**Kick-off: benchtop tube capper and decapper**

A laboratory rental firm wants a benchtop machine that unscrews and refits the screw caps of sample tubes. It has a twelve-spindle head, and a code reader under its deck. Its units go out by van, change site every few weeks and are run by people who have never seen one before. We plan 150 a year.

**Must fit**
- Racks and cap holders: ANSI/SLAS footprint, 127.76 x 85.48 mm, 9 mm pitch, 96 tubes. Loaded rack: 1 kg.
- Capped tubes stand 30 to 65 mm above the rack's foot.
- Caps: 8.5 mm across, with a six-lobed socket 5 mm deep for a 6.5 mm driver. They cling to a driver with up to 10 N.

**Must do**
- Tighten each cap to 0.10 N m and loosen it at up to 0.15 N m.
- Take 96 caps off in 90 s, and return each to its own tube.
- Read the code under every tube and the label on the rack's side.
- Offer the open rack to a robot with either its long or its short side to the front.
- On a stop, cut all drive power; nothing may fall.

**Limits**
- Bench bay 750 wide, 500 deep and 550 high, with all moving parts but without cords.
- 25 kg, for one person to lift.
- 230 V, with 150 W for drives and electronics together.
- IEC 61010-1. Wiped with disinfectant; 50 ml spills on the deck.
- On site, the head is exchanged in 5 minutes and a worn driver without tools.

**Money**
Build cost at most €6,000, and tooling at most €50,000 in all.

We machine, fold sheet and assemble in-house. Regular suppliers cover castings, extrusions, formed and moulded plastics, printed parts, gears, springs, circuit boards and finishing.

---

**What twelve caps at once ask for**

- Torque: 12 x 0.15 = 1.8 N m tries to turn the rack. I limit each spindle to 0.18 N m, so the rack must be held against 2.2 N m.
- Stripping: 12 x 10 = 120 N.
- Caps differ in height, so each driver bit floats 5 mm on a spring. The spring (0.5 wire, 5.5 mean diameter, 10 coils) has about 0.32 N/mm and gives 2.6 to 4.2 N. Pressing all twelve home takes 50 N.
- The deck carries rack and cap holder side by side, 166 mm apart. Every row of both must reach the bits, and the rack must also reach the reader.

**Main choices**

| Question | Taken | Alternative | Why it loses |
|---|---|---|---|
| What moves sideways? | Deck, about 3.1 kg loaded | Head, over 166 + 63 = 229 mm | The whole lift travels too, with 3.8 kg of carriage and head |
| What turns the caps? | One gearmotor each | One 1.8 N m motor with twelve clutches | Each clutch is set by hand, and a slipping cap isn't noticed |
| What lifts the head? | Tr12 x 3 screw | Belt | The head falls at a stop unless a brake is added |
| What holds the turned rack? | Sprung bolt | The turn motor alone | It needs 2.2 N m, over five times its 0.4, and there are only 8 mm under the deck |
| How is the deep rear housing made? | Rotation moulding | Injection moulding | A mould for a shell 600 x 146 mm and 373 high would use most of the tooling budget |

**Twelve spindles at 9 mm pitch**

A 16 mm gearmotor doesn't fit at 9 mm. Two staggered banks, 10 mm to either side of the row, put neighbours in a bank 18 mm apart. Module 0.5 gears of 20 teeth bridge the 10 mm. They are 11 mm across their tips, so neighbouring pairs run on two levels.

The spindle bearings are 8 mm across, which leaves webs of about 1 mm. These can't take a press fit, so the rings are set in retaining compound.

A plate with 7 mm holes pushes the 8.5 mm caps off the bits over 12 mm. To change a bit, its sleeve is slid up by hand and the bit turned off its cross pin.

**Deck, reader and turntable**

The deck runs on a rail at the back, and a roller carries its front edge. The row lies 136 mm ahead of the rail and the roller 242 mm, so the roller takes up to 136/242 = 56% of a force spread over the row, and 77% of one on the front bit alone.

The turntable has an open middle of 78 x 114 mm, so the camera sees all tubes through a 45° mirror and the glass top. A notch in that window runs 13 mm past the rack, for a small mirror that shows the side label. The turntable slides in a PTFE ring, which bears wet cleaning, and a ring gear turns it.

**Force on each axis**

| Axis | Needed | Available |
|---|---|---|
| Deck | 3.1 kg x 2 m/s² = 6 N, plus friction | 25 N; the motor's 0.55 N m at 2 A, driven with 1.8 A on a 12.7 mm radius, is 39 N at a stall |
| Turntable | 1.5 kg x 9.81 x 0.1 x 0.085 m = 0.13 N m | 0.4 N m |
| Turn bolt | 2.2 N m / 0.092 m = 24 N | Notch in the gear's hub |
| Lift, down | 50 N | 70 N |
| Lift, up | 3.8 kg = 37 N | About 90 N at 50 mm/s, to be tested |
| Spindle | 0.10 and 0.15 N m | 0.12 rated, 0.18 peak |
| Stripper | 120 N | 130 N rated, 200 peak |

The motion board limits the lift's current on the way down. With the head's weight I estimate 135 N at most on the bits. The worst case is the front bit alone on a hard spot, 210 mm ahead of the guide rods and 39 mm beside their middle. The bushes are 60 mm apart, so each of four sees 135 x 210 / 60 / 2 = 236 N, and 44 N sideways, against a rating of 410 N.

At a friction coefficient of 0.15 the screw's friction angle is 8.8° and its lead angle 5.2°, so it holds the head without power. A hexagon key through the top winds it up after a stop.

**A head that comes off on site**

The head slides along a 16 mm shaft until its collar meets the lift's mount. A dowel clocks it, a blind-mating plug connects it and one pin locks it. A lever with a cam draws the plug 4.5 mm apart. Bits and plates stay aligned within the head.

**Pieces at 150 a year**

| Pieces | Material | Process, and what it asks |
|---|---|---|
| Beam, gussets, upright | Aluminium 6061-T6 | Laser-cut blanks with edges milled square; flat outlines |
| Lift and head plates, head mount | 6061-T6 | Milled in two set-ups; holes in the edges drilled in jigs |
| Deck, turntable | 6061-T6 | Laser-cut blanks, milled on both faces |
| Ring gear; slide ring | Acetal; PTFE | Milled and hobbed; turned |
| Spindles; bits | Stainless 303; aluminium 7075-T6 | Turned and ground; turned, milled and hard-anodised |
| Stripper yoke, plate and rods | Stainless 303, 304; 16MnCr5 | Milled; laser-cut and drilled; hardened and ground |
| Sheet brackets, rear panel, handles | Aluminium 5052-H32 | Laser-cut; where bent, 2 mm inside radius, or 6 mm in the handles' 4 mm sheet |
| Tub | ABS | Thermoformed; 6° and 9° draft |
| Front band; glass ledge, trough | ABS | Strip bent hot; milled |
| Rear housing | PA6 | Rotation-moulded, openings milled |
| Head covers, screen shell | ABS | Injection-moulded, 2.5 mm walls; three small moulds carry bosses and ribs |

Motors, rail, screws, bearings, supply, computer, camera and touch screen are bought.

**Moving cables**

The deck has a flat cable that rolls on a tray. The head's cable hangs in a U beside the lift, behind a sheet guide. The screen's two leads loop to its back. The stop button's loop runs through the head's plug, so a pulled head also cuts the drives. At a press of the button the logic stays powered, and no position is lost.

**Assembly and service**

Base plate and beam come first, then deck drive, upright and lift, electrics, front band and glass, deck, and covers with the handles. The trough slides down over the roller's post before the roller is fitted. The head is built aside and slid on last. For service, two screws free the deck and the glass draws out forward. Motion board, supply, camera and mirror then come out from above with the covers on.

**Check against the brief**

- Rack, pitch, 1 kg: met. Nest and locators give 0.5 mm of room for a footprint tolerance of 0.25 mm, the spindles stand 9 mm apart, and the loaded turntable needs 0.13 of its 0.4 N m.
- Tube heights: met; the bits' tips reach from 9 to 111 mm above the rack's foot.
- Cap torque: to be tested. Tightening is within the rating, loosening within the peak, but only the motor's current sets the torque, through a 64:1 gearbox.
- Stripping: to be tested, as the rated 130 N leave only 10 N for friction.
- 96 caps in 90 s: to be tested. Deck 1.7 s, lift 2.2, two turns 0.8 and stripper 1.0 make about 6 s a row, or 48 s for eight rows before ramps.
- Caps back to their own tubes: met while the rack stays on the deck; the holder keeps the rack's pattern. A gripper could bring the rack back turned round, which a quarter turn can't undo, so the software must then read its codes again before recapping, and refuse a turned rack.
- Codes and label: to be tested.
- Either side to the front: met, by a quarter turn.
- Stop: drive power is cut and the screw holds the head; to be tested with vibration.
- Bay: met without the guards, to be checked with them. Right handle and screen at its worst angles span about 680 mm; screen and raised release lever 450 mm; height 487 mm.
- Mass: to be weighed with guards. Without them it is about 21 kg, estimated, which leaves 4 kg for them. The tub's lower edge is only 10 mm off the bench, too low for fingers, so each end has a handle, screwed through the tub to the base plate. The fingers reach 40 mm above the bench into a channel 30 mm wide. Half of 25 kg is 123 N, 61 mm outside the outer screws, and pulls with 123 x 61 / 33 = 227 N on the inner one, an M6. The weight lies higher than the handles, so the machine is carried against the body. It could still tip: a trial lift must show that one person can hold it, or the handles must sit higher.
- Power: to be tested. Spindles and stripper take 4 A x 24 V = 96 W, and computer, screen and camera 22.5 W, which leaves about 31 W for deck, lift, lamps and fan. The draw at the cord is higher by the supply's losses.
- Head in 5 minutes: to be tested. Bit without tools: done by hand, but to be tested, as the sensor bar leaves little room for fingers.
- Spills: to be tested. The glass is sealed, but the roller's opening in front of it isn't, and what runs in could spread over the base plate to the supply. A trough, sealed round the roller's post, catches it and drains it through the tub's floor, clear of supply and boards. It holds 30 ml, and its spout of 7 mm bore passes about 10 ml/s, which is enough for 50 ml. Liquid can also pass the turntable's edge to the motor, lock and board under the deck, which still need sealing.
- Disinfectant: not shown. Alcohol can crack stressed ABS and acrylic, so the buyer must name the agents, and covers and light guide be tried with them.
- IEC 61010-1: missed, and to be tested once the guards are on. I leave deck and bits unguarded so that a gripper can reach the rack. The stripper can press with 200 N, and the lift's 135 N depends on its current limit. This is the main risk. Before release, clear guards must close off deck and bits, with a door that opens by hand for changing bits and head, and a light curtain across the gripper's opening, both of which cut the drives through the stop loop. The curtain's distance from the bits has to be worked out, and the guards take room in the bay, mass and money. The model doesn't yet have the guards, their door or the light curtain.
- Cost: not costed. Formed and rotation-moulded covers, flat blanks and stock motors serve it. Parts and assembly must be priced against €6,000, and all moulds and forming tools against €50,000, before release.
- Van and newcomers: not shown. The deck needs a transport lock, which the model lacks, then the packed machine a vibration and drop test, and first-time users a trial.

design.py (build123d, millimetres) builds the pieces and their assembly, and ends with product, the parts list, where each made piece names the folder of its shop programs. Its other words: bodies: what moves as one, the first standing still; joins: how the copies of a body hold; joints: a tree, each at 0 in the pose drawn; stops: copies that meet at the end of a range; couples: gears, screws, belts and cables; springs: their two ends; cables: drawn only; order: each copy with the way it comes from, and how far; show: about six seconds of the product at work; yearly: how many are made in a year; spec: the ratings, loads, sizes and flows of such a product; drives: what moves each axis; tools: tool points with their payload. Part 1 of 6:

FILE: design.py
"""Benchtop tube capper and decapper with a twelve-spindle head and a code reader under its deck."""

import math
from functools import cache
from typing import NamedTuple

from build123d import *


UP, DOWN, LEFT, RIGHT, FORWARD, BACK = (0, 0, 1), (0, 0, -1), (-1, 0, 0), (1, 0, 0), (0, -1, 0), (0, 1, 0)
CUT = Mode.SUBTRACT
PITCH = {2: 0.4, 2.5: 0.45, 3: 0.5, 4: 0.7, 5: 0.8, 6: 1, 8: 1.25}
TAP_DRILL = {2: 1.6, 2.5: 2.05, 3: 2.5, 4: 3.3, 5: 4.2, 6: 5, 8: 6.8}
CLEARANCE = {2: 2.4, 2.5: 2.9, 3: 3.4, 4: 4.5, 5: 5.5, 6: 6.6, 8: 9}
COUNTERBORE = {3: 6.5, 4: 8, 5: 10, 8: 14}
CAP_HEAD = {2: 3.8, 2.5: 4.5, 3: 5.5, 4: 7, 5: 8.5, 6: 10, 8: 13}
HEX_KEY = {2: 1.5, 2.5: 2, 3: 2.5, 4: 3, 5: 4, 6: 5, 8: 6}
CAP, BUTTON, SUNK = "ISO4762", "ISO7380", "ISO10642"
LEAD_IN = 0.4  # chamfer at the mouth of a seat and on the end of a shaft
TIGHT = 0.01  # interference of the seat of a bearing or dowel
BOND = 0.02  # play of a seat for retaining compound
DOWEL_LEAD_IN = 0.3  # chamfer at the mouth of a dowel's hole
DOWEL_SLOT_PLAY, DOWEL_SLOT_TRAVEL = 0.05, 1.5  # room of a dowel across its slot, and along it


class Screws(NamedTuple):
    """A set of like screws: where their heads bear, which way they point, and the thickness that they clamp."""
    d: float
    length: float
    seats: list
    way: tuple
    grip: float
    head: str = CAP


class Dowels(NamedTuple):
    """A set of like dowels: where they cross the joint, which way they are pressed in, and how deep."""
    d: float
    length: float
    seats: list
    way: tuple
    deep: float


def grid(xs, ys, zs):
    return [(x, y, z) for x in xs for y in ys for z in zs]


def about(middle, span):
    return middle - span / 2, middle + span / 2


def mid(span):
    return (span[0] + span[1]) / 2


def polar(r, angle):
    return r * math.cos(math.radians(angle)), r * math.sin(math.radians(angle))


def tan(angle):
    return math.tan(math.radians(angle))


def on(place, point):
    """A point of a sub-assembly, in the frame that holds it."""
    return tuple((place * Pos(*point)).position)


def aim(point, way, x=None):
    """The place whose z axis starts at the point and runs that way."""
    return Plane(point, x_dir=x, z_dir=way).location


# ---------------------------------------------------------------- sizes: covers (machine frame, origin on the bench)
LENGTH, DEPTH, HEIGHT = 600, 380, 440
WALL, FORMED_WALL, CORNER, DRAFT = 3.5, 4, 11, 1
FOOT_H, SEAM_Z, TOP_Z, SHOULDER_Z = 10, 67, 124, 210
SEAM_GAP, LIP_H, LIP_INSET, LIP_PLAY = 0.8, 2.5, 2.1, 0.4  # lap joint
TUB_END_DRAFT, TUB_SIDE_DRAFT, TUB_NOSE_R = 9, 6, 30
LEFT_LEAN, BAND_DRAFT, BAND_END_Y, BAND_EDGE_R = 12.5, 1.5, 54, 1.5
FACE_Y = 44  # front of the rear housing, at the top plate
SHOULDER_R, NECK_R, CROWN_R = 38, 40, 15
COLUMN_X = (-12, 116)
OPENING_X, OPENING_TOP = (8, 98), 409
SLOT_X, SLOT_Z = (-145, 227), (126, 140)
GLASS_T, RIM, SEAL_GAP, SEAL_SQUEEZE = 4, 3.2, 1, 0.2
NOTCH_X, NOTCH_Y = (-100, 160), -150
LEDGE_T, LEDGE_REAR, LEDGE_BOND = 4, FACE_Y + 4, 0.1
LEDGE_Z = TOP_Z - GLASS_T - LEDGE_T
LEDGE_OPENING = ((-257, 270), (-145, 34))  # with the glass out, boards, supply, camera and mirror come out through it
COVER_GAP, ROUTED_R = 0.3, 1.5
LIP_PAD = (12, 10)  # depth and height of the rubber behind the opening's top edge
BUTTON_AT, BUTTON_HOLE = (-222, 107, SHOULDER_Z), 19.2
GUIDE_W, GUIDE_PLAY, GUIDE_Z, GUIDE_END_X = 8, 0.6, 175, -238  # status light; the glue takes up what its sheet strays in thickness
STATUS_AT = (-259, BUTTON_AT[1] + GUIDE_W / 2, 193)
FEET = [(-254, -108), (-254, 127), (238, -163), (238, 163)]
FRONT = Location((0, FACE_Y, TOP_Z), (-DRAFT, 0, 0))  # outside of the housing's front wall
REAR = Location((0, DEPTH / 2 - WALL, SEAM_Z), (DRAFT, 0, 0))  # inside of its rear wall
HOOD_X, HOOD_Z, HOOD_REACH, HOOD_FOOT = (-238, -159), (18.5, 39.5), 42, 24
HOOD_SCREWS = Screws(4, 12, grid(about(mid(HOOD_X), 44), [WALL], [mid(HOOD_Z)]), FORWARD, WALL, BUTTON)
GROMMET_Y, GROMMET_Z, GROMMET_HOLE = 125, 337, 14  # without its slit grommet, the hole passes a USB-C plug

# ---------------------------------------------------------------- sizes: frame
BASE_X, BASE_Y, BASE_Z = (-276, 284), (-177, 177), (19, 27)
BASE_WINDOWS = [((-232, -165), (-125, -3)), ((-115, -50), (-148, 18)), ((-35, 155), (-148, -85)), ((35, 135), (-52, 12)), ((195, 243), (-140, 5)),
                ((-122, 4), (102, 162)), ((-236, -158), (102, 162)), ((168, 226), (102, 162)), ((-115, 4), (36, 68)), ((26, 235), (36, 68)), ((-232, -155), (30, 64))]
WASHER_T, RECESS_D, RECESS_Z = 1.6, 14, BASE_Z[0] - FORMED_WALL
FLOOR_SCREWS = Screws(6, 12, [(x, y, RECESS_Z - WASHER_T) for x, y in ((-20, -5), (120, -158), (116, 120), (-100, -158))], UP, FORMED_WALL + WASHER_T, BUTTON)
HANDLE_T, HANDLE_R, HANDLE_W, HANDLE_Y = 4, 6, 110, 18
HANDLE_X, HANDLE_Z = (213, LENGTH / 2, LENGTH / 2 + 38), (FOOT_H - HANDLE_T, 40, 62)  # foot's end, leg and lip; foot, lip and top
HANDLE_SCREWS = Screws(6, 20, [(side * x, HANDLE_Y + y, HANDLE_Z[0]) for side in (1, -1) for x, y in ((258, -40), (258, 40), (225, 0))], UP, BASE_Z[0] - HANDLE_Z[0], SUNK)
VENTS, VENT_SIZE = [(x, -115) for x in range(-20, 141, 10)] + [(x, -70) for x in range(200, 241, 10)], (3, 50)
BEAM_X, BEAM_Y, BEAM_TOP = (-225, 280), (78, 88), 186
BEAM_WINDOWS, BEAM_WINDOW_Z = [(-208, -154), (-126, -10), (10, 122), (150, 258)], (46, 108)
BEAM_SCREWS = Screws(5, 20, grid((-205, -60, 60, 200), [mid(BEAM_Y)], BASE_Z[:1]), UP, 8)
BEAM_DOWELS = Dowels(4, 16, grid((-180, 230), [mid(BEAM_Y)], BASE_Z[1:]), UP, 8)
GUSSET_XS, GUSSET_T, GUSSET_RIM = (-140, 136, 272), 8, 18
GUSSET_SCREWS = Screws(4, 20, grid(GUSSET_XS, BEAM_Y[:1], (55, 98)), BACK, 10)
GUSSET_FOOT_SCREWS = Screws(4, 16, grid(GUSSET_XS, [155], BASE_Z[:1]), UP, 8)
PILLAR_D, PILLAR_THREAD, PILLARS = 10, 10, [(-235, -170), (-266, 30), (255, -170), (278, 24)]
PILLAR_SCREWS = Screws(4, 16, [(x, y, BASE_Z[0]) for x, y in PILLARS], UP, 8)
BAND_SCREWS = Screws(4, 12, [(x, y, TOP_Z - GLASS_T) for x, y in PILLARS], DOWN, LEDGE_T, SUNK)
PANEL_X, PANEL_Z, PANEL_T = (128, 280), (3.5, 96), 2  # in the rear wall's frame
REAR_HOLE_ZS = (13, 85, 111)
PANEL_SCREWS = Screws(4, 10, grid(GUSSET_XS[1:], [PANEL_T], REAR_HOLE_ZS[:2]), FORWARD, PANEL_T, BUTTON)
HOUSING_SCREWS = Screws(4, 12, grid(GUSSET_XS, [WALL], REAR_HOLE_ZS[2:]) + [(GUSSET_XS[0], WALL, REAR_HOLE_ZS[0])], FORWARD, WALL, BUTTON)

# ---------------------------------------------------------------- sizes: electrics and reader
FAN_AT, FAN_S, FAN_T, FAN_PITCH = (178, 0, 62), 60, 15, 50
FAN_SCREWS = Screws(4, 25, grid(about(FAN_AT[0], FAN_PITCH), [PANEL_T], about(FAN_AT[2], FAN_PITCH)), FORWARD, PANEL_T + FAN_T, BUTTON)
INLET_AT, INLET_CUT = (240, PANEL_T, 62), (27.5, 47.5)  # IEC 60320 C14 with fuse and switch
INLET_SCREWS = Screws(3, 10, grid(about(INLET_AT[0], 40), [PANEL_T + 3], [INLET_AT[2]]), FORWARD, PANEL_T + 3, BUTTON)
BOARD_T, TALL_STANDOFF, LOW_STANDOFF = 1.6, 50, 6
COMPUTER_AT, COMPUTER_SIZE, COMPUTER_HOLES = (200, 144, BASE_Z[1] + TALL_STANDOFF), (100, 76), (88, 56)
PORTS = [(-30, 16, 13.5), (-8, 14.5, 13.5), (12, 14.5, 13.5)]  # RJ45 and two USB A stacks: x, width, height
SUPPLY_AT, SUPPLY_SIZE, SUPPLY_HOLES, SUPPLY_FLOOR = (219, -70, BASE_Z[1]), (97, 159, 30), (86, 143), 1.2
SUPPLY_SCREWS = Screws(3, 8, [(x, y, BASE_Z[1] + SUPPLY_FLOOR) for x, y in zip(about(SUPPLY_AT[0], SUPPLY_HOLES[0]), about(SUPPLY_AT[1], SUPPLY_HOLES[1]))], DOWN, SUPPLY_FLOOR)
TAG_T, TOOTHED_T = 0.8, 0.5  # the toothed washer under each earth tag bites through the anodising
EARTH_SCREWS = Screws(4, 8, [(244, 50, BASE_Z[1] + TOOTHED_T + TAG_T)], DOWN, TOOTHED_T + TAG_T)
PANEL_EARTH_SCREWS = Screws(4, 10, [(259, PANEL_T, 22)], FORWARD, PANEL_T + TOOTHED_T + TAG_T, BUTTON)
MOTION_AT, MOTION_SIZE, MOTION_HOLES = (85, -20, BASE_Z[1] + LOW_STANDOFF), (140, 90), (130, 80)
MOTION_PLUGS = {"supply": (62, 14), "computer": (50, 39), "fan": (36, 39), "head": (19, 39), "lift motor": (-4, 39), "lift sensor": (-24, 39), "deck motor": (-44, 39),
                "deck": (-56, 27), "deck sensor": (-62, 16), "housing": (-60, 3), "rear lamp": (-62, -14), "front lamp": (-62, -24)}
PLUG_H, LAMP_PLUG_X = 7, 44
ROW_X, ROW_Y, READ_X = 21, -64, -198  # the spindle row; the rack's place over the reader
LAMP_SIZE, LAMP_HOLES = (116, 16), 106
LAMPS = [(READ_X, ROW_Y + dy, BASE_Z[1] + TALL_STANDOFF) for dy in (-76, 94)]  # their glare in the glass falls outside the turntable's window
TALL_POSTS = grid(about(COMPUTER_AT[0], COMPUTER_HOLES[0]), about(COMPUTER_AT[1], COMPUTER_HOLES[1]), BASE_Z[1:]) + [(x, y, BASE_Z[1]) for _, y, _ in LAMPS for x in about(READ_X, LAMP_HOLES)]
LOW_POSTS = grid(about(MOTION_AT[0], MOTION_HOLES[0]), about(MOTION_AT[1], MOTION_HOLES[1]), BASE_Z[1:])
BOARD_SCREWS = Screws(3, 5, [(x, y, z + h + BOARD_T) for posts, h in ((TALL_POSTS, TALL_STANDOFF), (LOW_POSTS, LOW_STANDOFF)) for x, y, z in posts], DOWN, BOARD_T)
SHEET_T, SHEET_R = 2, 2
RIBBON_W, RIBBON_T, LANE_Y = 10, 0.7, 55  # the deck's flat cable rolls on a tray, between a clip there and one under the tongue
CLIP_T, CLIP_H, CLIP_REACH, CLIP_SLOT_Z = 2, 5, 10, 3
# The mains cores run in a sleeve behind the beam and low through it, out of a finger's reach from the deck's slot; two clamps hold it.
CORE_D, MAINS_D, MAINS_BORE, MAINS_BEND, MAINS_RISE = 2.4, 7.5, 6, 18, 7
MAINS_X, MAINS_YS, MAINS_Z = GUSSET_XS[2] - GUSSET_T / 2 - MAINS_RISE, (136, 106, 26), (BASE_Z[1] + MAINS_RISE, 134)
MAINS_WAY = [(MAINS_X, MAINS_YS[0], MAINS_Z[1]), *grid([MAINS_X], MAINS_YS[1:2], MAINS_Z[::-1]), *grid((MAINS_X, 238), MAINS_YS[2:], MAINS_Z[:1])]
GUSSET_CLAMP_SCREWS = Screws(3, 8, [(MAINS_X + MAINS_RISE - CLIP_T, MAINS_YS[0] - 8, MAINS_Z[1] + CLIP_REACH)], RIGHT, CLIP_T)
BASE_CLAMP_SCREWS = Screws(3, 8, [(MAINS_X - CLIP_REACH, 66, BASE_Z[1] + CLIP_T)], DOWN, CLIP_T)
TRAY_X, TRAY_Y, TRAY_STANDOFF = (-150, 22), (39, 63), 35
TRAY_POSTS, TRAY_TOP = grid((-122, 15), [LANE_Y - CLIP_REACH], BASE_Z[1:]), BASE_Z[1] + TRAY_STANDOFF + SHEET_T
TRAY_SCREWS = Screws(3, 6, [(*TRAY_POSTS[0][:2], TRAY_TOP)], DOWN, SHEET_T)
TRAY_CLIP_SCREWS = Screws(3, 8, [(*TRAY_POSTS[1][:2], TRAY_TOP + CLIP_T)], DOWN, CLIP_T + SHEET_T)
MIRROR_AT, MIRROR_SIZE, MIRROR_ANGLE, MIRROR_FOOT, MIRROR_LEG = (-156, ROW_Y, BASE_Z[1]), (105, 130, 3), 45, 30, 116
MIRROR_SCREWS = Screws(4, 8, grid([MIRROR_AT[0] + 20], about(ROW_Y, 90), [BASE_Z[1] + SHEET_T]), DOWN, SHEET_T)
CAMERA_AT, CAMERA_S = (-20, ROW_Y, 76), 29
STAND_Y, STAND_FOOT, STAND_W, STAND_H = ROW_Y + CAMERA_S / 2, 26, 30, CAMERA_AT[2] + 10 - BASE_Z[1]
CAMERA_SCREWS = Screws(3, 5, grid(about(CAMERA_AT[0], 18), [STAND_Y + SHEET_T], [CAMERA_AT[2]]), FORWARD, SHEET_T)
STAND_SCREWS = Screws(4, 8, grid(about(CAMERA_AT[0], 16), [STAND_Y + 18], [BASE_Z[1] + SHEET_T]), DOWN, SHEET_T)

DECK_RANGE, DECK_Z = (-85, 215), (132, 141)
RAIL_X, RAIL_Z, RAIL_L, RAIL_PITCH = 35, 176, 400, 40  # miniature profile rail 15
RAIL_SCREWS = Screws(3, 12, grid([RAIL_X + RAIL_PITCH * (k - 4.5) for k in range(10)], [BEAM_Y[0] - 5.5], [RAIL_Z]), BACK, 5.5)
BLOCK_XS, BLOCK_H, BLOCK_HOLES = (-55, -5), 16, (20, 25)
SLED_X, SLED_Y, SLED_TOP = (-81, 21), (54, BEAM_Y[0] - BLOCK_H), 193
BLOCK_SCREWS = Screws(3, 8, [p for x in BLOCK_XS for p in grid(about(x, BLOCK_HOLES[0]), [SLED_Y[1] - 4.5], about(RAIL_Z, BLOCK_HOLES[1]))], BACK, 4.5)
TONGUE_X, TONGUE_Y, TONGUE_Z = (-59, 11), (24, 76), (127, DECK_Z[0])
WAIST_DEEP, WAIST_R, WAIST_Y = 3, 2.5, about(FACE_Y + WALL / 2, 11)  # the tongue's waist clears the ends of the housing's slot when a buffer is pressed home
FLEX_X, FLEX_Y, DECK_SOCKET_Y = -15, 50.5, 35  # the flat cable, folded once, ends in a socket in the tongue
FLEX_SLOT = (about(FLEX_X, RIBBON_W + 2), (DECK_SOCKET_Y - 6, FLEX_Y + 2), TONGUE_Z)
TONGUE_CLIP_SCREWS = Screws(3, 6, [(TONGUE_X[0] + 4, LANE_Y + CLIP_REACH, TONGUE_Z[0] - CLIP_T)], UP, CLIP_T)
TONGUE_SCREWS = Screws(4, 12, grid((-45, -24, -3), [mid(SLED_Y)], TONGUE_Z[:1]), UP, 5, BUTTON)
TONGUE_DOWELS = Dowels(3, 10, grid((-54, 6), [mid(SLED_Y)], TONGUE_Z[1:]), DOWN, 5)
BELT_PITCH, BELT_W, BELT_Y, PULLEY_TEETH, PULLEY_XS = 5, 10, 69.5, 16, (-195, 260)  # T5
PULLEY_R = PULLEY_TEETH * BELT_PITCH / (2 * math.pi)
PULLEY_Z = TONGUE_Z[1] + 0.5 + PULLEY_R
CLAMP_X, CLAMP_Z = (-45, -5), (TONGUE_Z[1] + 1, 143)
CLAMP_SCREWS = Screws(3, 12, grid(about(mid(CLAMP_X), 22), [SLED_Y[1] - 4.5], [139]), BACK, 4.5)
NEMA17 = dict(side=42.3, length=62, pitch=31, thread=3, pilot=22)  # 48 long, with its encoder behind
MOTOR_WEB = 3
DECK_MOTOR_SCREWS = Screws(3, 6, grid(about(PULLEY_XS[0], NEMA17["pitch"]), BEAM_Y[:1], about(PULLEY_Z, NEMA17["pitch"])), BACK, MOTOR_WEB, BUTTON)
IDLER_SCREWS = Screws(5, 35, [(PULLEY_XS[1], BELT_Y - 8.5, PULLEY_Z)], BACK, 27)
BUFFER_H, DECK_BUFFER_D = 20, 16
DECK_BUFFERS = grid((SLED_X[0] + DECK_RANGE[0] - DECK_BUFFER_D / 2, SLED_X[1] + DECK_RANGE[1] + DECK_BUFFER_D / 2), BEAM_Y[:1], [RAIL_Z])
DECK_SENSOR_AT = (-112, BEAM_Y[0], 118)
ROLLER_D, ROLLER_W, ROLLER_BORE = 36, 9.8, 6.1
POST_X, POST_Y = (-20, 4), (-165, -155)
ROLLER_AT = (mid(POST_X), POST_Y[0], DECK_Z[0] - ROLLER_D / 2)
POST_SCREWS = Screws(4, 16, grid(about(mid(POST_X), 14), [mid(POST_Y)], BASE_Z[:1]), UP, 8)
TROUGH_X, TROUGH_Y, TROUGH_H, TROUGH_WALL = (-32, 20), (-180.5, -149), 30, 2  # under the roller's opening
SPOUT_AT, SPOUT_D, SPOUT_BORE, SPOUT_END = (13, -160), 10, 7, FOOT_H - 2

LIFT_RANGE, LIFT_X, SCREW_Y, ROD_Y, ROD_D = (-100, 2), 60, 130, 97, 12
SCREW_D, SCREW_LEAD, SHIM_T, NUT_PILOT = 12, 3, 1, 16  # Tr12 x 3, ISO 2904: its root of 8.5 cleans up to the journal of 8
ROD_XS, ROD_SEAT = about(LIFT_X, 42), 4
UPRIGHT_X, UPRIGHT_Y, UPRIGHT_TOP = about(LIFT_X, 88), (158, 168), 420
UPRIGHT_SCREWS = Screws(5, 20, grid(about(LIFT_X, 68), [mid(UPRIGHT_Y)], BASE_Z[:1]), UP, 8)
UPRIGHT_DOWELS = Dowels(4, 16, grid(about(LIFT_X, 40), [mid(UPRIGHT_Y)], BASE_Z[1:]), UP, 8)
FOOT_Z, CROWN_Z = (BEAM_TOP, 196), (UPRIGHT_TOP, 430)
FOOT_SCREWS = Screws(5, 20, grid(about(LIFT_X, 54), [mid(BEAM_Y)], FOOT_Z[1:]), DOWN, 10)
FOOT_DOWELS = Dowels(4, 16, grid(about(LIFT_X, 20), [mid(BEAM_Y)], FOOT_Z[:1]), DOWN, 8)
FOOT_TIE_SCREWS = Screws(5, 20, grid(about(LIFT_X, 68), UPRIGHT_Y[1:], [mid(FOOT_Z)]), FORWARD, 10)
CABLE_HOLE_AT, HEAD_CABLE_D = (92, 118), 5
INLINE_AT = (23, 118, FOOT_Z[1])  # the housing's leads unplug here, through the column's opening
STOP_POST_D, PAD_D, PAD_H, PAD_ROOM, PAD_SQUEEZE = 16, 10, 4, 13, 1  # on the hard stop, the laser sensor is still 4 over the band
STOP_POST_SCREWS = Screws(4, 20, [(LIFT_X, ROD_Y, FOOT_Z[0])], UP, FOOT_Z[1] - FOOT_Z[0])
KEY_HOLE, KEY_HOLE_AT, RELEASE_KEY = 8, (LIFT_X, SCREW_Y, HEIGHT), 2.5  # after a stop, a hexagon key through the housing's top winds the head up
LOW_ROD_SCREWS = Screws(5, 16, grid(ROD_XS, [ROD_Y], FOOT_Z[:1]), UP, 6)
TOP_ROD_SCREWS = Screws(5, 16, grid(ROD_XS, [ROD_Y], CROWN_Z[1:]), DOWN, 6)
CROWN_SCREWS = Screws(5, 20, grid(about(LIFT_X, 60), [mid(UPRIGHT_Y)], CROWN_Z[1:]), DOWN, 10)
LIFT_MOTOR_SCREWS = Screws(3, 14, grid(about(LIFT_X, NEMA17["pitch"]), about(SCREW_Y, NEMA17["pitch"]), FOOT_Z[1:]), DOWN, 10)
THRUST_X, THRUST_Y, THRUST_Z, SHELF_T = about(LIFT_X, 36), (116, UPRIGHT_Y[0]), (228, 266), 7
THRUST_SCREWS = Screws(5, 20, grid(about(LIFT_X, 20), UPRIGHT_Y[1:], [mid(THRUST_Z)]), FORWARD, 10)
FLANGE_T, COUPLING_Z = 1.1, (200, 220)  # bearings F688
COUPLING_FLATS = [(-2, 0, COUPLING_Z[0] + 3.5), (-2.5, 0, COUPLING_Z[1] - 3.5)]
LOCK_NUT_Z = THRUST_Z[0] - FLANGE_T - 5
CARRIAGE_X, CARRIAGE_Y, CARRIAGE_Z, BUSH_D, BUSH_L = about(LIFT_X, 68), about(ROD_Y, 30), (316, 406), 21, 30
NUT_PLATE_X, NUT_PLATE_Y, NUT_PLATE_Z = about(LIFT_X, 28), (83, 147), (CARRIAGE_Z[1], 414)
NUT_PLATE_SCREWS = Screws(4, 10, grid([LIFT_X], about(ROD_Y, 16), [NUT_PLATE_Z[1] - 4.5]), DOWN, 3.5)
NUT_SCREWS = Screws(3, 12, grid([LIFT_X], about(SCREW_Y, 25), NUT_PLATE_Z[1:]), DOWN, 8)
LIFT_SENSOR_AT = (LIFT_X, UPRIGHT_Y[0], 408)
SENSOR_SCREWS = Screws(3, 10, [(x + dx, y - 5, z) for x, y, z in (DECK_SENSOR_AT, LIFT_SENSOR_AT) for dx in about(0, 16)], BACK, 5)
SHAFT_X, SHAFT_Z, SHAFT_D, SHAFT_Y, SHAFT_TIP = 48, 338, 16, (-156, 60), (9, 17)
NOSE_X, NOSE_Y, NOSE_Z, NOSE_STEP = (21, 68), (30, CARRIAGE_Y[0]), (322, 395), (32, 350)  # the safety pin stands 14 over it
NOSE_SCREWS = Screws(5, 20, grid([LIFT_X], [NOSE_Y[1] - 12], (360, 387)), BACK, 12)
NOSE_DOWELS = Dowels(4, 12, [(62, NOSE_Y[1], 328), (50, NOSE_Y[1], 388)], BACK, 5)
SHAFT_SCREWS = Screws(8, 25, [(SHAFT_X, SHAFT_Y[1] + 12, SHAFT_Z)], FORWARD, 12)
CLOCK_DOWELS = Dowels(6, 35, [(41, NOSE_Y[0], 388)], BACK, 10)
SHAFT_KEYS = Dowels(4, 10, [(SHAFT_X, 38, SHAFT_Z - SHAFT_D / 2)], DOWN, SHAFT_Z - SHAFT_D / 2 - NOSE_Z[0])  # in a keyway, it keeps the shaft's pin hole upright
KEYWAY_L, KEYWAY_DEEP = SHAFT_Y[1] - SHAFT_KEYS.seats[0][1] + 4, 2.5
SOCKET_X, SOCKET_Z, PLUG_PITCH, PLUG_STANDOFF = 31, 374, 25, 10  # D-sub DE-9, IEC 60807-3: mated, its flanges stand 6.4 apart
DSUB_FLANGE, DSUB_BODY, DSUB_NOSE, DSUB_CUT = (12.5, 30.8, 0.8), (10.7, 19.3, 6), (7.9, 16.3, 6), (11.5, 20)
SOCKET_POST_AF = 4.5  # at any angle, the spacers' corners clear the socket's body
SOCKET_POSTS = grid([SOCKET_X], NOSE_Y[:1], about(SOCKET_Z, PLUG_PITCH))
SOCKET_SCREWS = Screws(3, 4, [(x, y - PLUG_STANDOFF - DSUB_FLANGE[2], z) for x, y, z in SOCKET_POSTS], BACK, DSUB_FLANGE[2], BUTTON)
PLUG_BORE, GRIP_Y = 12, 46  # the cable's other plug passes endwise; then a slit sleeve and a set screw grip the cable
LANYARD_SCREWS = Screws(3, 6, [(NOSE_X[0] - TAG_T, 66, 360)], RIGHT, TAG_T, BUTTON)
SHIELD_T, SHIELD_R, SHIELD_X, SHIELD_Y, SHIELD_Z = 1, 4, 76, (20, 90), (318, 404)
SHIELD_SIDE = CARRIAGE_X[1] + SHIELD_T
SHIELD_SCREWS = Screws(3, 5, grid([SHIELD_SIDE], [CARRIAGE_Y[0] + 3], about(mid(SHIELD_Z), 66)), LEFT, SHIELD_T, BUTTON)
ROOF_W, ROOF_Y, ROOF_R, ROOF_RELIEF, ROOF_DROP = 22, (27, 81), 2, 2, 4  # the shield's top is folded in, so that no edge rises toward the housing's lip
# The head's cable hangs in a U between two clamps, in the lane between the cable guide and the column's wall
LOOP_RISE, LOOP_Z, SHIELD_WAY_AT = 6, 294, (SHIELD_SIDE, 73, 371)
LOOP_X, LOOP_YS = SHIELD_SIDE + LOOP_RISE, (CARRIAGE_Y[0] + 3 - CLIP_REACH, UPRIGHT_Y[0] - LOOP_RISE)
SHIELD_CLAMP_SCREWS = Screws(3, 8, [(SHIELD_SIDE + CLIP_T, LOOP_YS[0] + CLIP_REACH, 350)], LEFT, CLIP_T + SHIELD_T)
UPRIGHT_CLAMP_SCREWS = Screws(3, 8, [(LOOP_X - CLIP_REACH, UPRIGHT_Y[0] - CLIP_T, 305)], BACK, CLIP_T)
LANE_AT, LANE_FOOT, LANE_LEG, LANE_H, LANE_R = (97.5, UPRIGHT_Y[0], 250), 13, 62, 92, 1
LANE_SCREWS = Screws(3, 6, grid([LANE_AT[0] - 8], [UPRIGHT_Y[0] - SHIELD_T], (212, 258)), BACK, SHIELD_T, BUTTON)
PIN_D, PIN_Y, PIN_L, PIN_EYE, PIN_RING_R = 5, 24, 79, 52, 4.5  # safety pin

# ---------------------------------------------------------------- sizes: deck (origin on the turntable's axis, in the deck's top)
DECK = Pos(-128, ROW_Y, DECK_Z[1])
DECK_X, DECK_Y, DECK_T = (-98, 227), (-114, 106), DECK_Z[1] - DECK_Z[0]
RACK = (85.48, 127.76)  # ANSI/SLAS 1-2004 footprint, within 0.25
NEST = (RACK[0] + 0.5, RACK[1] + 0.5)
NEST_X, NEST_DEEP, FINGER = 166, 4, (28, 70)
DECK_SCREWS = Screws(5, 14, grid((75, 133), [97], [0]), DOWN, DECK_T)
DECK_DOWELS = Dowels(4, 10, grid((83, 125), [97], [-DECK_T]), DOWN, 5)
TABLE_D, TABLE_TOP, TABLE_RECESS, WINDOW = 176, -1.5, 5, (78, 114)
LABEL_WINDOW = (66, 77)  # width and reach of the way past the rack to the label mirror
RING_BORE, RING_D, RING_Z, RING_PLAY, RING_PRESS = 168, 172, (-7, -4), 0.15, 0.06  # flanged slide ring, which bears rinsing
GEAR_TEETH, PINION_TEETH, GEAR_MODULE, GEAR_BACKLASH, GEAR_Z = 192, 20, 1, 0.1, (-15.5, -11.5)
GEAR_HUB_R, GEAR_HUB_TOP = 93.5, RING_Z[0] - 0.2  # the gear's hub keeps the turntable down
GEAR_SCREWS = Screws(3, 14, grid(about(0, 120), about(0, 44), GEAR_Z[:1]), UP, GEAR_HUB_TOP - GEAR_Z[0], SUNK)
GEAR_DOWELS = Dowels(4, 8, grid(about(0, 124), [0], [GEAR_HUB_TOP]), UP, 4)
PINION_ANGLE, QUARTER, OVERTRAVEL, STOP_R = -41, 90, 1.5, 92
TURN_RANGE = (-OVERTRAVEL, QUARTER + OVERTRAVEL)  # the stops lie 2.4 beyond the bolt's notches, so that it always finds them
PINION_AT = (*polar(GEAR_MODULE * (GEAR_TEETH + PINION_TEETH) / 2, PINION_ANGLE), GEAR_Z[1] + 0.2)
LUG_T, LUG_PITCH = 2.3, 20  # of turn motor and lock
TURN_MOTOR_SCREWS = Screws(2.5, 6, grid([PINION_AT[0] + 22], about(PINION_AT[1], LUG_PITCH), PINION_AT[2:]), UP, LUG_T)
STOP_DOWELS = Dowels(3, 8, [(-STOP_R, 0, RING_Z[0])], UP, 4)
HALL_ANGLE, HALL_R, MAGNET_R = 5, 97.5, 90  # one switch and one magnet for each end
LOCK_ANGLE, LOCK_R, LOCK_S, LOCK_LUG_R = 40, (98, 126), (12, 9.8), 116  # a sprung bolt holds the turntable at both ends, and a solenoid draws it
BOLT_D, BOLT_TIP_R, BOLT_Z, BOLT_STROKE, BOLT_TAPER = 3, 90.5, -9.4, 3.5, (0.8, 1.5)
LOCK = Rot(0, 0, LOCK_ANGLE)
LOCK_SCREWS = Screws(2.5, 6, [on(LOCK, (LOCK_LUG_R, y, -DECK_T - LUG_T)) for y in about(0, LUG_PITCH)], UP, LUG_T)
# The deck's board lies in a pocket under it, parts down, with its x along the deck's y; its header plugs into the tongue's socket as the deck is set on
DECK_BOARD = aim((FLEX_X - DECK.position.X, 0, 2.2 - DECK_T), DOWN, BACK)
DECK_BOARD_X, DECK_BOARD_W, HALL_TAB = (-54, 104), 14, (32, GEAR_HUB_R + 1 - DECK_BOARD.position.X)
DECK_MOUNTS = [(-40, 0), (42, 0), (83, 0)]
DECK_PLUGS = {"link": (DECK_SOCKET_Y - ROW_Y, 0), "motor": (-50.5, 0), "lock": (68, -3.5)}
DECK_BOARD_SCREWS = Screws(3, 5, [on(DECK_BOARD, (x, y, BOARD_T)) for x, y in DECK_MOUNTS], UP, BOARD_T, BUTTON)
LOCATOR_X, LOCATOR_Y, LOCATOR_H, LOCATOR_LEG, LOCATOR_RAIL, LOCATOR_BEVEL = 54, 73, 12, 22, 4.5, 2
RACK_Z = TABLE_TOP + LOCATOR_RAIL  # the rack stands on the locators' rails
LOCATOR_SCREWS = Screws(3, 10, grid(about(0, 98), about(0, 60), [RACK_Z]), DOWN, LOCATOR_RAIL, SUNK)
PLUNGER_D, PLUNGER_HOLE, PLUNGER_L, PLUNGER_BALL, PLUNGER_PROUD, PLUNGER_GAP = 6, 5.8, 7, 5, 1.2, 0.5
PLUNGER_Z = RACK_Z + 1.6  # the balls bear on the lowest flange of ANSI/SLAS 3-2004, which is 2.41 high
ROOM_X, ROOM_Y = ((-side / 2, side / 2 + PLUNGER_GAP) for side in RACK)  # the plungers give 0.7, and push the rack against the left and front walls
REAR_PLUNGERS = grid(about(0, 74), ROOM_Y[1:], [PLUNGER_Z])
SIDE_PLUNGERS = grid(ROOM_X[1:], about(0, 112), [PLUNGER_Z])

# ---------------------------------------------------------------- sizes: head (origin in the middle of the spindle row)
HEAD = Pos(ROW_X, ROW_Y, 311)
SPINDLES, ROW_PITCH, SPINDLE_D = 12, 9, 4  # ANSI/SLAS 4-2004 well pitch
ROW = [ROW_PITCH * (k - (SPINDLES - 1) / 2) for k in range(SPINDLES)]
SEAT_X, SEAT_Z = SHAFT_X - HEAD.position.X, SHAFT_Z - HEAD.position.Z  # the head shaft's bore, and the covers' seam
COVER_X, COVER_Y, COVER_Z, COVER_WALL, COVER_R = (-70, 77), (-95, 81.5), (0.5, 118), 2.5, 8
FACET_X, FACET_DROP, COVER_BEVEL, HEAD_SEAM, SPINDLE_WINDOW_X = -16, 18, (18, 28), 0.4, -22
SKIRT_X, SKIRT_Z, TAB_X, TAB_Z = 35, -23, 8.5, -13
ROOT_R, BOSS_ROOT_R = COVER_WALL / 2, 0.7  # where the apron and the bosses meet the wall; more at a boss would sink the face over it
SHUT_OFF = 3  # lean of the notches' and tabs' edges, along which the mould shuts steel on steel
LOWER_Z, UPPER_Z, MOTOR_PLATE_Z, PLATE_L, PLATE_X = (-1, 5), (24, 30), (41, 53), 139, 14
END_T, LAND, END_X, END_TOP, EAR_X, EAR_Y, EAR_Z = 6.5, 1.5, 40, 96, -50, (30, 44), 23
END_Y = PLATE_L / 2 + END_T
PLATE_ZS = [z[0] + 3 for z in (LOWER_Z, UPPER_Z, MOTOR_PLATE_Z)]
REAR_END_SCREWS = Screws(3, 12, grid([-8], [END_Y], PLATE_ZS), FORWARD, END_T, BUTTON)
FRONT_END_SCREWS = Screws(3, 12, grid([-8], [-END_Y], PLATE_ZS), BACK, END_T, BUTTON)
REAR_END_DOWELS = Dowels(3, 10, grid([8], [PLATE_L / 2], PLATE_ZS[:2]), FORWARD, 4)
FRONT_END_DOWELS = Dowels(3, 10, grid([8], [-PLATE_L / 2], PLATE_ZS[:2]), BACK, 4)
REAR_GUIDES = Dowels(3, 10, grid([8], [PLATE_L / 2], PLATE_ZS[2:]), BACK, END_T)  # with two screws out, the motor plate lifts off these
FRONT_GUIDES = Dowels(3, 10, grid([8], [-PLATE_L / 2], PLATE_ZS[2:]), FORWARD, END_T)
BEARING_D, BEARING_W = 8, 3  # MR84
SPUR_TEETH, SPUR_MODULE, SPUR_BACKLASH, SPUR_Z, SPUR_L, SPUR_BORE = 20, 0.5, 0.04, (0.5, 3.5), 8.5, 3
SHAFT_PLAY, FLAT_R, HUB_R, HUB_SCREW_Z = 0.02, 1, 3, 6  # the gears' D-shaped bores slide on to shafts with a flat
BANKS = [(SPUR_TEETH * SPUR_MODULE * (-1) ** k, y) for k, y in enumerate(ROW)]
GEARMOTOR_D, GEARMOTOR_L, GEARMOTOR_Z, GEARMOTOR_PITCH = 16, 60, MOTOR_PLATE_Z[0] + 2, 11
GEARMOTOR_SCREWS = Screws(2, 5, [(x, y + dy, MOTOR_PLATE_Z[0]) for x, y in BANKS for dy in about(0, GEARMOTOR_PITCH)], UP, GEARMOTOR_Z - MOTOR_PLATE_Z[0])
BIT_D, BIT_Z, BIT_BORE, BIT_FLOAT, BIT_PLAY = 6.5, (-58, -22), (4, 20), 5, 0.05
CROSS_PIN_D, CROSS_PIN_L, CROSS_PIN_Z = 2, 8, -26
FLUTES, FLUTE_D, FLUTE_R, FLUTE_L = 6, 2, 3.7, 5  # for the cap's star socket
SPINDLE_Z, SPINDLE_COLLAR, SPRING_Z = (-35, UPPER_Z[1] + SPUR_L), 6.5, (-21, -7)
SLEEVE_D, SLEEVE_BORE, SLEEVE_HOLE, SLEEVE_TOP = 8.4, 6.8, 4.1, -6.5
SPRING_D, SPRING_WIRE, SPRING_FREE, SPRING_COILS = 6, 0.5, 22, 10
STRIP_RANGE, STRIP_X, STRIP_LEAD, STRIP_ROD_D, STRIP_ROD_YS = (-12, 0), -36, 2, 5, about(0, 124)
STRIPPER_Z = (BIT_Z[0] - STRIP_RANGE[0], -41)  # at the end of its stroke the plate is level with the bits' tips
YOKE_Z, YOKE_HUB_D, YOKE_HUB_H, YOKE_PIN_D, YOKE_PIN_Z = (LOWER_Z[1] - STRIP_RANGE[0], UPPER_Z[0]), 9, 10, 1.5, UPPER_Z[1] + 2
STRIP_SENSOR_AT, STRIP_SENSOR = (-24, 30, UPPER_Z[0] + 1), (8, 7)  # a Hall switch over a magnet in the yoke
ROD_BUSH_D, ROD_BUSH_L, ROD_BUSH_LEDGE = 10, 15, 1  # linear ball bushes LM5
ROD_BUSH_ZS = (LOWER_Z[1] - ROD_BUSH_LEDGE - ROD_BUSH_L, MOTOR_PLATE_Z[0] + ROD_BUSH_LEDGE)
STRIP_ROD_L, STRIP_ROD_THREAD = ROD_BUSH_ZS[1] + ROD_BUSH_L - STRIP_RANGE[0] - STRIPPER_Z[1], 7
NEMA14 = dict(side=35.2, length=48, pitch=26, thread=3, pilot=22)  # 36 long, with its encoder behind
STRIP_MOTOR_SCREWS = Screws(3, 16, grid(about(STRIP_X, NEMA14["pitch"]), about(0, NEMA14["pitch"]), MOTOR_PLATE_Z[:1]), UP, MOTOR_PLATE_Z[1] - MOTOR_PLATE_Z[0])
STRIP_SCREW_L = 45
STRIP_NUT_SCREWS = Screws(2.5, 6, grid([STRIP_X], about(0, 13), [YOKE_Z[1] + 2.5]), DOWN, 2.5)
STRIPPER_SCREWS = Screws(3, 10, grid([0], STRIP_ROD_YS, STRIPPER_Z[:1]), UP, STRIPPER_Z[1] - STRIPPER_Z[0], SUNK)
COLLAR_D, COLLAR_SPIGOT, COLLAR_END, COLLAR_KEY_R = 26, 20, NOSE_Y[0] - ROW_Y, 12.3
COLLAR_KEYS = Dowels(2.5, 8, [(SEAT_X, END_Y, SEAT_Z + COLLAR_KEY_R)], FORWARD, 4)  # in a keyway, it keeps the collar's pin hole upright
PLUG_X, PLUG_Z = SOCKET_X - ROW_X, SOCKET_Z - HEAD.position.Z
PLUG_SCREWS = Screws(2.5, 6, grid([PLUG_X], [END_Y + DSUB_FLANGE[2]], about(PLUG_Z, PLUG_PITCH)), FORWARD, DSUB_FLANGE[2])
CARRIER_X, CARRIER_Z = (END_X, END_X + 3), (4.5, 111)
CARRIER_SCREWS = Screws(3, 8, grid(CARRIER_X[1:], about(0, PLATE_L + END_T), (48, 86)), LEFT, 3, BUTTON)
HEAD_BOARD_SIZE, HEAD_BOARD_HOLES, HEAD_BOARD_Z = (132, 76), (124, 54), 58
CHANNEL_PLUGS = [10.4 * (k - (SPINDLES - 1) / 2) for k in range(SPINDLES)]  # along the board's top edge
BACK_PLUGS = {"link": (38.5, -1.5), "stripper": (41, -10), "home": (20.5, -2), "laser": (-42, -2)}  # on its back, behind the carrier's window
HEAD_POSTS = grid(CARRIER_X[1:], about(0, HEAD_BOARD_HOLES[0]), about(HEAD_BOARD_Z - 7, HEAD_BOARD_HOLES[1]))
HEAD_BOARD_SCREWS = Screws(3, 5, [(x + LOW_STANDOFF + BOARD_T, y, z) for x, y, z in HEAD_POSTS], LEFT, BOARD_T)
LEFT_COVER_SCREWS = Screws(3, 8, grid([EAR_X - 3], about(0, 2 * mid(EAR_Y)), [EAR_Z]), RIGHT, 3)
RIGHT_COVER_SCREWS = Screws(3, 6, grid([CARRIER_X[1] + 3], about(0, 130), [106]) + grid([CARRIER_X[1] + 3], (-43, 31), [8]), LEFT, 3)
CLEVIS_W, CLEVIS_Z, CLEVIS_FRONT, PIVOT_Y = 19, (16, 37), -103, -97.5
CLEVIS_SCREWS = Screws(3, 10, grid([SEAT_X], [-END_Y - 4], (12, 41)), BACK, 4)
LEVER_W, LEVER_Y, LEVER_END, LEVER_RANGE = 10, (-100, -96.5), -25, (0, 28)
CAM_R, CAM_THROW, CAM_ANGLE = 6.5, 3.5, 135  # the lever's angle at full throw
BAR_X, BAR_Y, BAR_Z = (-15, -10), (-60, 113), (-44, -27)
KNOB_X, HANGER_W, HANGER_REACH = -26, 20, -34
HANGER_SCREWS = Screws(3, 8, grid([-PLATE_X - SHEET_T], about(0, ROW_PITCH), PLATE_ZS[:1]), RIGHT, SHEET_T, BUTTON)
BAR_POST_X, BAR_POST_Y, BAR_POST_TOP = (-2, 7), (-88, -END_Y), 20
BAR_POST_SCREWS = Screws(3, 20, grid([mid(BAR_POST_X)], BAR_POST_Y[:1], (9, 16)), BACK, 12)
TIP_X, TIP_Y = (-18, 6.5), (-101, -70)
TIP_SCREWS = Screws(3, 25, [(2, mid(BAR_POST_Y), BAR_Z[0])], UP, 17, SUNK)
BAR_LAP = 16
BAR_SCREWS = Screws(3, 8, grid(TIP_X[:1], [BAR_Y[0] + BAR_LAP / 2], about(mid(BAR_Z), 9)), RIGHT, 3)
BAR_DOWELS = Dowels(2, 6, grid(BAR_X[:1], about(BAR_Y[0] + BAR_LAP / 2, 10), [mid(BAR_Z)]), LEFT, 3)  # with the bracket's, they aim the beam
LASER_X, LASER_Y, LASER_Z = (-5.5, TIP_X[1]), (-137, -119), (-82, -49)
LASER_SCREWS = Screws(3, 16, grid(LASER_X[:1], [LASER_Y[0] + 3.5], about(mid(LASER_Z), 25)), RIGHT, 12, BUTTON)
BRACKET_SCREWS = Screws(3, 10, grid([TIP_X[1] + 4], (-96, -89), [mid(BAR_Z)]), LEFT, 4, BUTTON)
BRACKET_DOWELS = Dowels(2, 8, [(TIP_X[1], -98, -31), (TIP_X[1], -87, -40)], RIGHT, 4)
REFLECTOR_X, REFLECTOR_Z = (-8, 6), -63
REFLECTOR_SCREWS = Screws(3, 8, grid([mid(REFLECTOR_X)], [BAR_Y[1] + SHEET_T], about(mid(BAR_Z), 9)), FORWARD, SHEET_T, BUTTON)

# ---------------------------------------------------------------- sizes: screen (origin on the tilt axis) and its arm
SCREEN = Pos(-198, 95, 371)
SCREEN_W, SCREEN_Y, SCREEN_Z, SCREEN_R, SCREEN_WALL, BEZEL_T, PICTURE = 228, (-37, -13), (-58, 110), 16, 2.5, 2.5, (170, 128)
KNUCKLE_R, TILT_RANGE, SWIVEL_RANGE, SWIVEL_Y = 9, (-10, 40), (-90, 0), 18
ARM_W, ARM_Z, ARM_X, ARM_FRONT, ARM_BOSS = 12, (327, 347), -22, (26, 40), 29
HUB_D, HUB_H, HUB_STOP_R = 26, 14, 9.5
HUB_AT = (SCREEN.position.X, SCREEN.position.Y + SWIVEL_Y, ARM_Z[1])
HUB_DOWELS = Dowels(3, 8, [(HUB_AT[0], HUB_AT[1] - HUB_STOP_R, HUB_AT[2])], DOWN, 5)
KNOB_Z = ARM_Z[1] - 7
HINGE_SCREWS = Screws(3, 10, grid(about(0, 16), [SWIVEL_Y], [-5]), DOWN, 5, BUTTON)
SHELL_SCREWS = Screws(3, 8, grid(about(0, 42), [SCREEN_Y[1] + 3], about(0, 11)), FORWARD, 3, BUTTON)
SHELL_RIM, DISPLAY_SIZE = SCREEN_Y[0] + BEZEL_T + 0.3, (200, 7, 146)  # the glass stands clear of the shell's rim
DISPLAY_BACK, DISPLAY_THREAD = SCREEN_Y[0] + BEZEL_T + DISPLAY_SIZE[1], 4.5
DISPLAY_SCREWS = Screws(3, 6, grid(about(0, 150), [DISPLAY_BACK + SCREEN_WALL], about(mid(SCREEN_Z), 100)), FORWARD, SCREEN_WALL)
DISPLAY_MOUTHS = [(x, DISPLAY_BACK, z) for x, _, z in DISPLAY_SCREWS.seats]
SCREEN_PORT_Z, SCREEN_PORT_S = 44, 16  # the display's two sockets look out through the shell
SCREEN_PLUGS, USB_SHELL, USB_GRIP = grid([0], SCREEN_Y[1:], about(SCREEN_PORT_Z, 8)), (8.25, 2.4, 6.65), (12, 6.4, 22)  # USB type C
ARM_BRACKET_X = (9, UPRIGHT_X[0])
ARM_BRACKET_SCREWS = Screws(4, 16, grid(ARM_BRACKET_X[:1], [mid(UPRIGHT_Y)], about(mid(ARM_Z), 10)), RIGHT, 7)

ARM_SCREWS = Screws(4, 20, grid([ARM_X - ARM_W / 2], [mid(ARM_FRONT)], about(mid(ARM_Z), 10)), RIGHT, ARM_W)


# ---------------------------------------------------------------- features that many pieces share
def block(x, y, z, r=0, along=Axis.Z, mode=Mode.ADD):
    """A block between the given limits, its edges along one axis rounded."""
    solid = Solid.make_box(x[1] - x[0], y[1] - y[0], z[1] - z[0], Plane((x[0], y[0], z[0])))
    add(solid.fillet(r, solid.edges().filter_by(along)) if r else solid, mode=mode)


def rounds(d, points, way, length, mode=Mode.ADD, end_d=None):
    """Cylinders, or cones, that start at the points."""
    planes = [Plane(p, z_dir=way) for p in points]
    add([Solid.make_cylinder(d / 2, length, p) if end_d is None else Solid.make_cone(d / 2, end_d / 2, length, p) for p in planes], mode=mode)


def holes(d, points, way, depth, lead_in=0):
    rounds(d, points, way, depth, CUT)
    if lead_in:
        rounds(d + 2 * lead_in, points, way, lead_in, CUT, d)


def along(points, way, distance):
    return [tuple(Vector(p) + Vector(way) * distance) for p in points]


def against(way):
    return tuple(-v for v in way)


def clear(screws, sink=0):
    """Clearance holes, countersunk for sunk heads; sink: the depth of a counterbore."""
    holes(CLEARANCE[screws.d], screws.seats, screws.way, screws.grip)
    if screws.head == SUNK:
        rounds(2.25 * screws.d, screws.seats, screws.way, 0.625 * screws.d, CUT, screws.d)
    if sink:
        holes(COUNTERBORE[screws.d], screws.seats, against(screws.way), sink)


def threads(d, points, way, depth):
    """Blind tapped holes, drilled two pitches past the thread."""
    holes(d, points, way, depth)
    holes(TAP_DRILL[d], points, way, depth + 2 * PITCH[d])


def tap(screws, through=0):
    """The tapped holes of a set of screws; through: the thickness, where they go right through."""
    mouths = along(screws.seats, screws.way, screws.grip)
    if through:
        holes(screws.d, mouths, screws.way, through)
    else:
        threads(screws.d, mouths, screws.way, screws.length - screws.grip + 2 * PITCH[screws.d])


def dowel_seats(dowels, through=0):
    """Reamed holes in the piece that holds the dowels."""
    holes(dowels.d - TIGHT, dowels.seats, dowels.way, through or dowels.deep + 1, DOWEL_LEAD_IN)


def dowel_holes(dowels, through=0):
    """Reamed holes in the piece that the dowels locate."""
    holes(dowels.d, dowels.seats, against(dowels.way), through or dowels.length - dowels.deep + 1, DOWEL_LEAD_IN)


def dowel_slot(dowels, wider=0):
    """The mouth of the second dowel's slot, which points at the first."""
    first, second = dowels.seats
    plane = Plane(second, x_dir=Vector(second) - first, z_dir=against(dowels.way))
    with BuildSketch(plane, mode=Mode.PRIVATE) as slot:
        SlotCenterToCenter(DOWEL_SLOT_TRAVEL, dowels.d + DOWEL_SLOT_PLAY + 2 * wider)
    return slot.sketch.face()


def hole_and_slot(dowels, through=0):
    """A reamed hole and a slot in the piece that two dowels locate, so that their distance may stray."""
    dowel_holes(dowels._replace(seats=dowels.seats[:1]), through)
    extrude(dowel_slot(dowels), through or dowels.length - dowels.deep + 1, mode=CUT)
    extrude(dowel_slot(dowels, DOWEL_LEAD_IN), DOWEL_LEAD_IN, taper=45, mode=CUT)


def moved(screws, place):
    """The same screws or dowels, seen from another frame."""
    way = Vector(on(place, screws.way)) - place.position
    return screws._replace(seats=[on(place, p) for p in screws.seats], way=tuple(way))


def outline(*corners):
    """A flat face through the corners (u, v), or (u, v, radius)."""
    face = Face(Wire.make_polygon([c[:2] for c in corners]))
    for u, v, r in (c for c in corners if len(c) == 3):
        face = face.fillet_2d(r, [face.vertices().sort_by_distance((u, v, 0))[0]])
    return face if face.normal_at().Z > 0 else -face


def plane_at(axis, value):
    """The sketch plane across an axis: (y, z) across x, (x, z) across y; it extrudes toward +x, -y or +z."""
    return {"x": Plane.YZ.offset(value), "y": Plane.XZ.offset(-value), "z": Plane.XY.offset(value)}[axis]


def spin(profile, mode=Mode.ADD):
    """A body of revolution about z, from its (radius, z) corners."""
    revolve(Plane.XZ * outline(*profile), Axis.Z, mode=mode)


def arc_slot(plane, r, width, start, sweep, pin_d, depth):
    """The slot in which a stop pin swings: the pin meets its ends at start and start + sweep."""
    short = math.degrees((width - pin_d) / 2 / r)
    a, b, m = start + short, start + sweep - short, start + sweep / 2
    arcs = [[polar(r + width / 2, t) for t in (a, m, b)], [polar(r - width / 2, t) for t in (b, m, a)]]
    tips = [Vector(polar(r, b)) + Vector(polar(width / 2, b + 90)), Vector(polar(r, a)) + Vector(polar(width / 2, a - 90))]
    edges = [arcs[0], [arcs[0][2], tips[0], arcs[1][0]], arcs[1], [arcs[1][2], tips[1], arcs[0][0]]]
    extrude(plane * Face(Wire([Edge.make_three_point_arc(*e) for e in edges])), depth, dir=plane.z_dir, mode=CUT)


def gear_face(module, teeth, backlash):
    """An involute gear of 20 degrees, with a tooth on +x."""
    pitch = module * teeth / 2
    base, tip, root = pitch * math.cos(math.radians(20)), pitch + module, pitch - 1.25 * module
    involute = lambda r: math.sqrt(max(r * r / base ** 2 - 1, 0)) - math.acos(min(base / r, 1))
    half = lambda r: math.degrees((math.pi * module / 2 - backlash) / (2 * pitch) + involute(pitch) - involute(r))
    start, edges = max(base, root), []
    for k in range(teeth):
        a, flank = 360 * k / teeth, (start, (start + tip) / 2, tip)
        edges += [Edge.make_three_point_arc(*[polar(r, a + s * half(r)) for r in flank]) for s in (-1, 1)]
        edges += [Edge.make_line(polar(tip, a - half(tip)), polar(tip, a + half(tip))), Edge.make_line(polar(root, a + half(root)), polar(root, a + 360 / teeth - half(root)))]
        if root < base:
            edges += [Edge.make_line(polar(root, a + s * half(root)), polar(base, a + s * half(base))) for s in (-1, 1)]
    return Face(Wire(edges))


# ---------------------------------------------------------------- covers
def frustum(low, high):
    """A drafted block between two rectangles (x, y, z)."""
    return Solid.make_loft([Wire.make_polygon([(x[0], y[0], z), (x[1], y[0], z), (x[1], y[1], z), (x[0], y[1], z)]) for x, y, z in (low, high)], ruled=True)


def tub_body(inset, top):
    rows = [(about(0, LENGTH - 2 * inset - 2 * (SEAM_Z - z) * tan(TUB_END_DRAFT)), about(0, DEPTH - 2 * inset - 2 * (SEAM_Z - z) * tan(TUB_SIDE_DRAFT)), z) for z in (FOOT_H + inset, top)]
    body = frustum(*rows)
    body = body.fillet(TUB_NOSE_R - inset, [body.edges().filter_by(Axis.Y).group_by(Axis.Z)[0].sort_by(Axis.X)[0]])
    rim = body.faces().sort_by(Axis.Z)[-1].edges()
    return body.fillet(CORNER - inset, [e for e in body.edges() if e not in rim and not (abs(e.center().Y) < 1 and e.center().X < 0)])


def upper_limits(inset, z):
    """The leaning sides that the band and the housing share."""
    rise = z - SEAM_Z
    return (-LENGTH / 2 + inset + rise * tan(LEFT_LEAN), LENGTH / 2 - inset - rise * tan(DRAFT)), (-DEPTH / 2 + inset + rise * tan(BAND_DRAFT), DEPTH / 2)


def band_body(inset, low, high):
    body = frustum(*[(*upper_limits(inset, z), z) for z in (low, high)])
    return body.fillet(CORNER - inset, [e for e in body.edges() if low + 1 < e.center().Z < high - 1])


def housing_outline(inset, low):
    (left, right), (top_left, top_right) = upper_limits(inset, low)[0], upper_limits(inset, SHOULDER_Z - inset)[0]
    neck, lean = (COLUMN_X[0] + inset, COLUMN_X[1] - inset), (HEIGHT - SHOULDER_Z) * tan(DRAFT)
    return outline((left, low), (right, low), (top_right, SHOULDER_Z - inset, SHOULDER_R - inset), (neck[1], SHOULDER_Z - inset, NECK_R + inset),
                   (neck[1] - lean, HEIGHT - inset, CROWN_R - inset), (neck[0] + lean, HEIGHT - inset, CROWN_R - inset),
                   (neck[0], SHOULDER_Z - inset, NECK_R + inset), (top_left, SHOULDER_Z - inset, SHOULDER_R - inset))
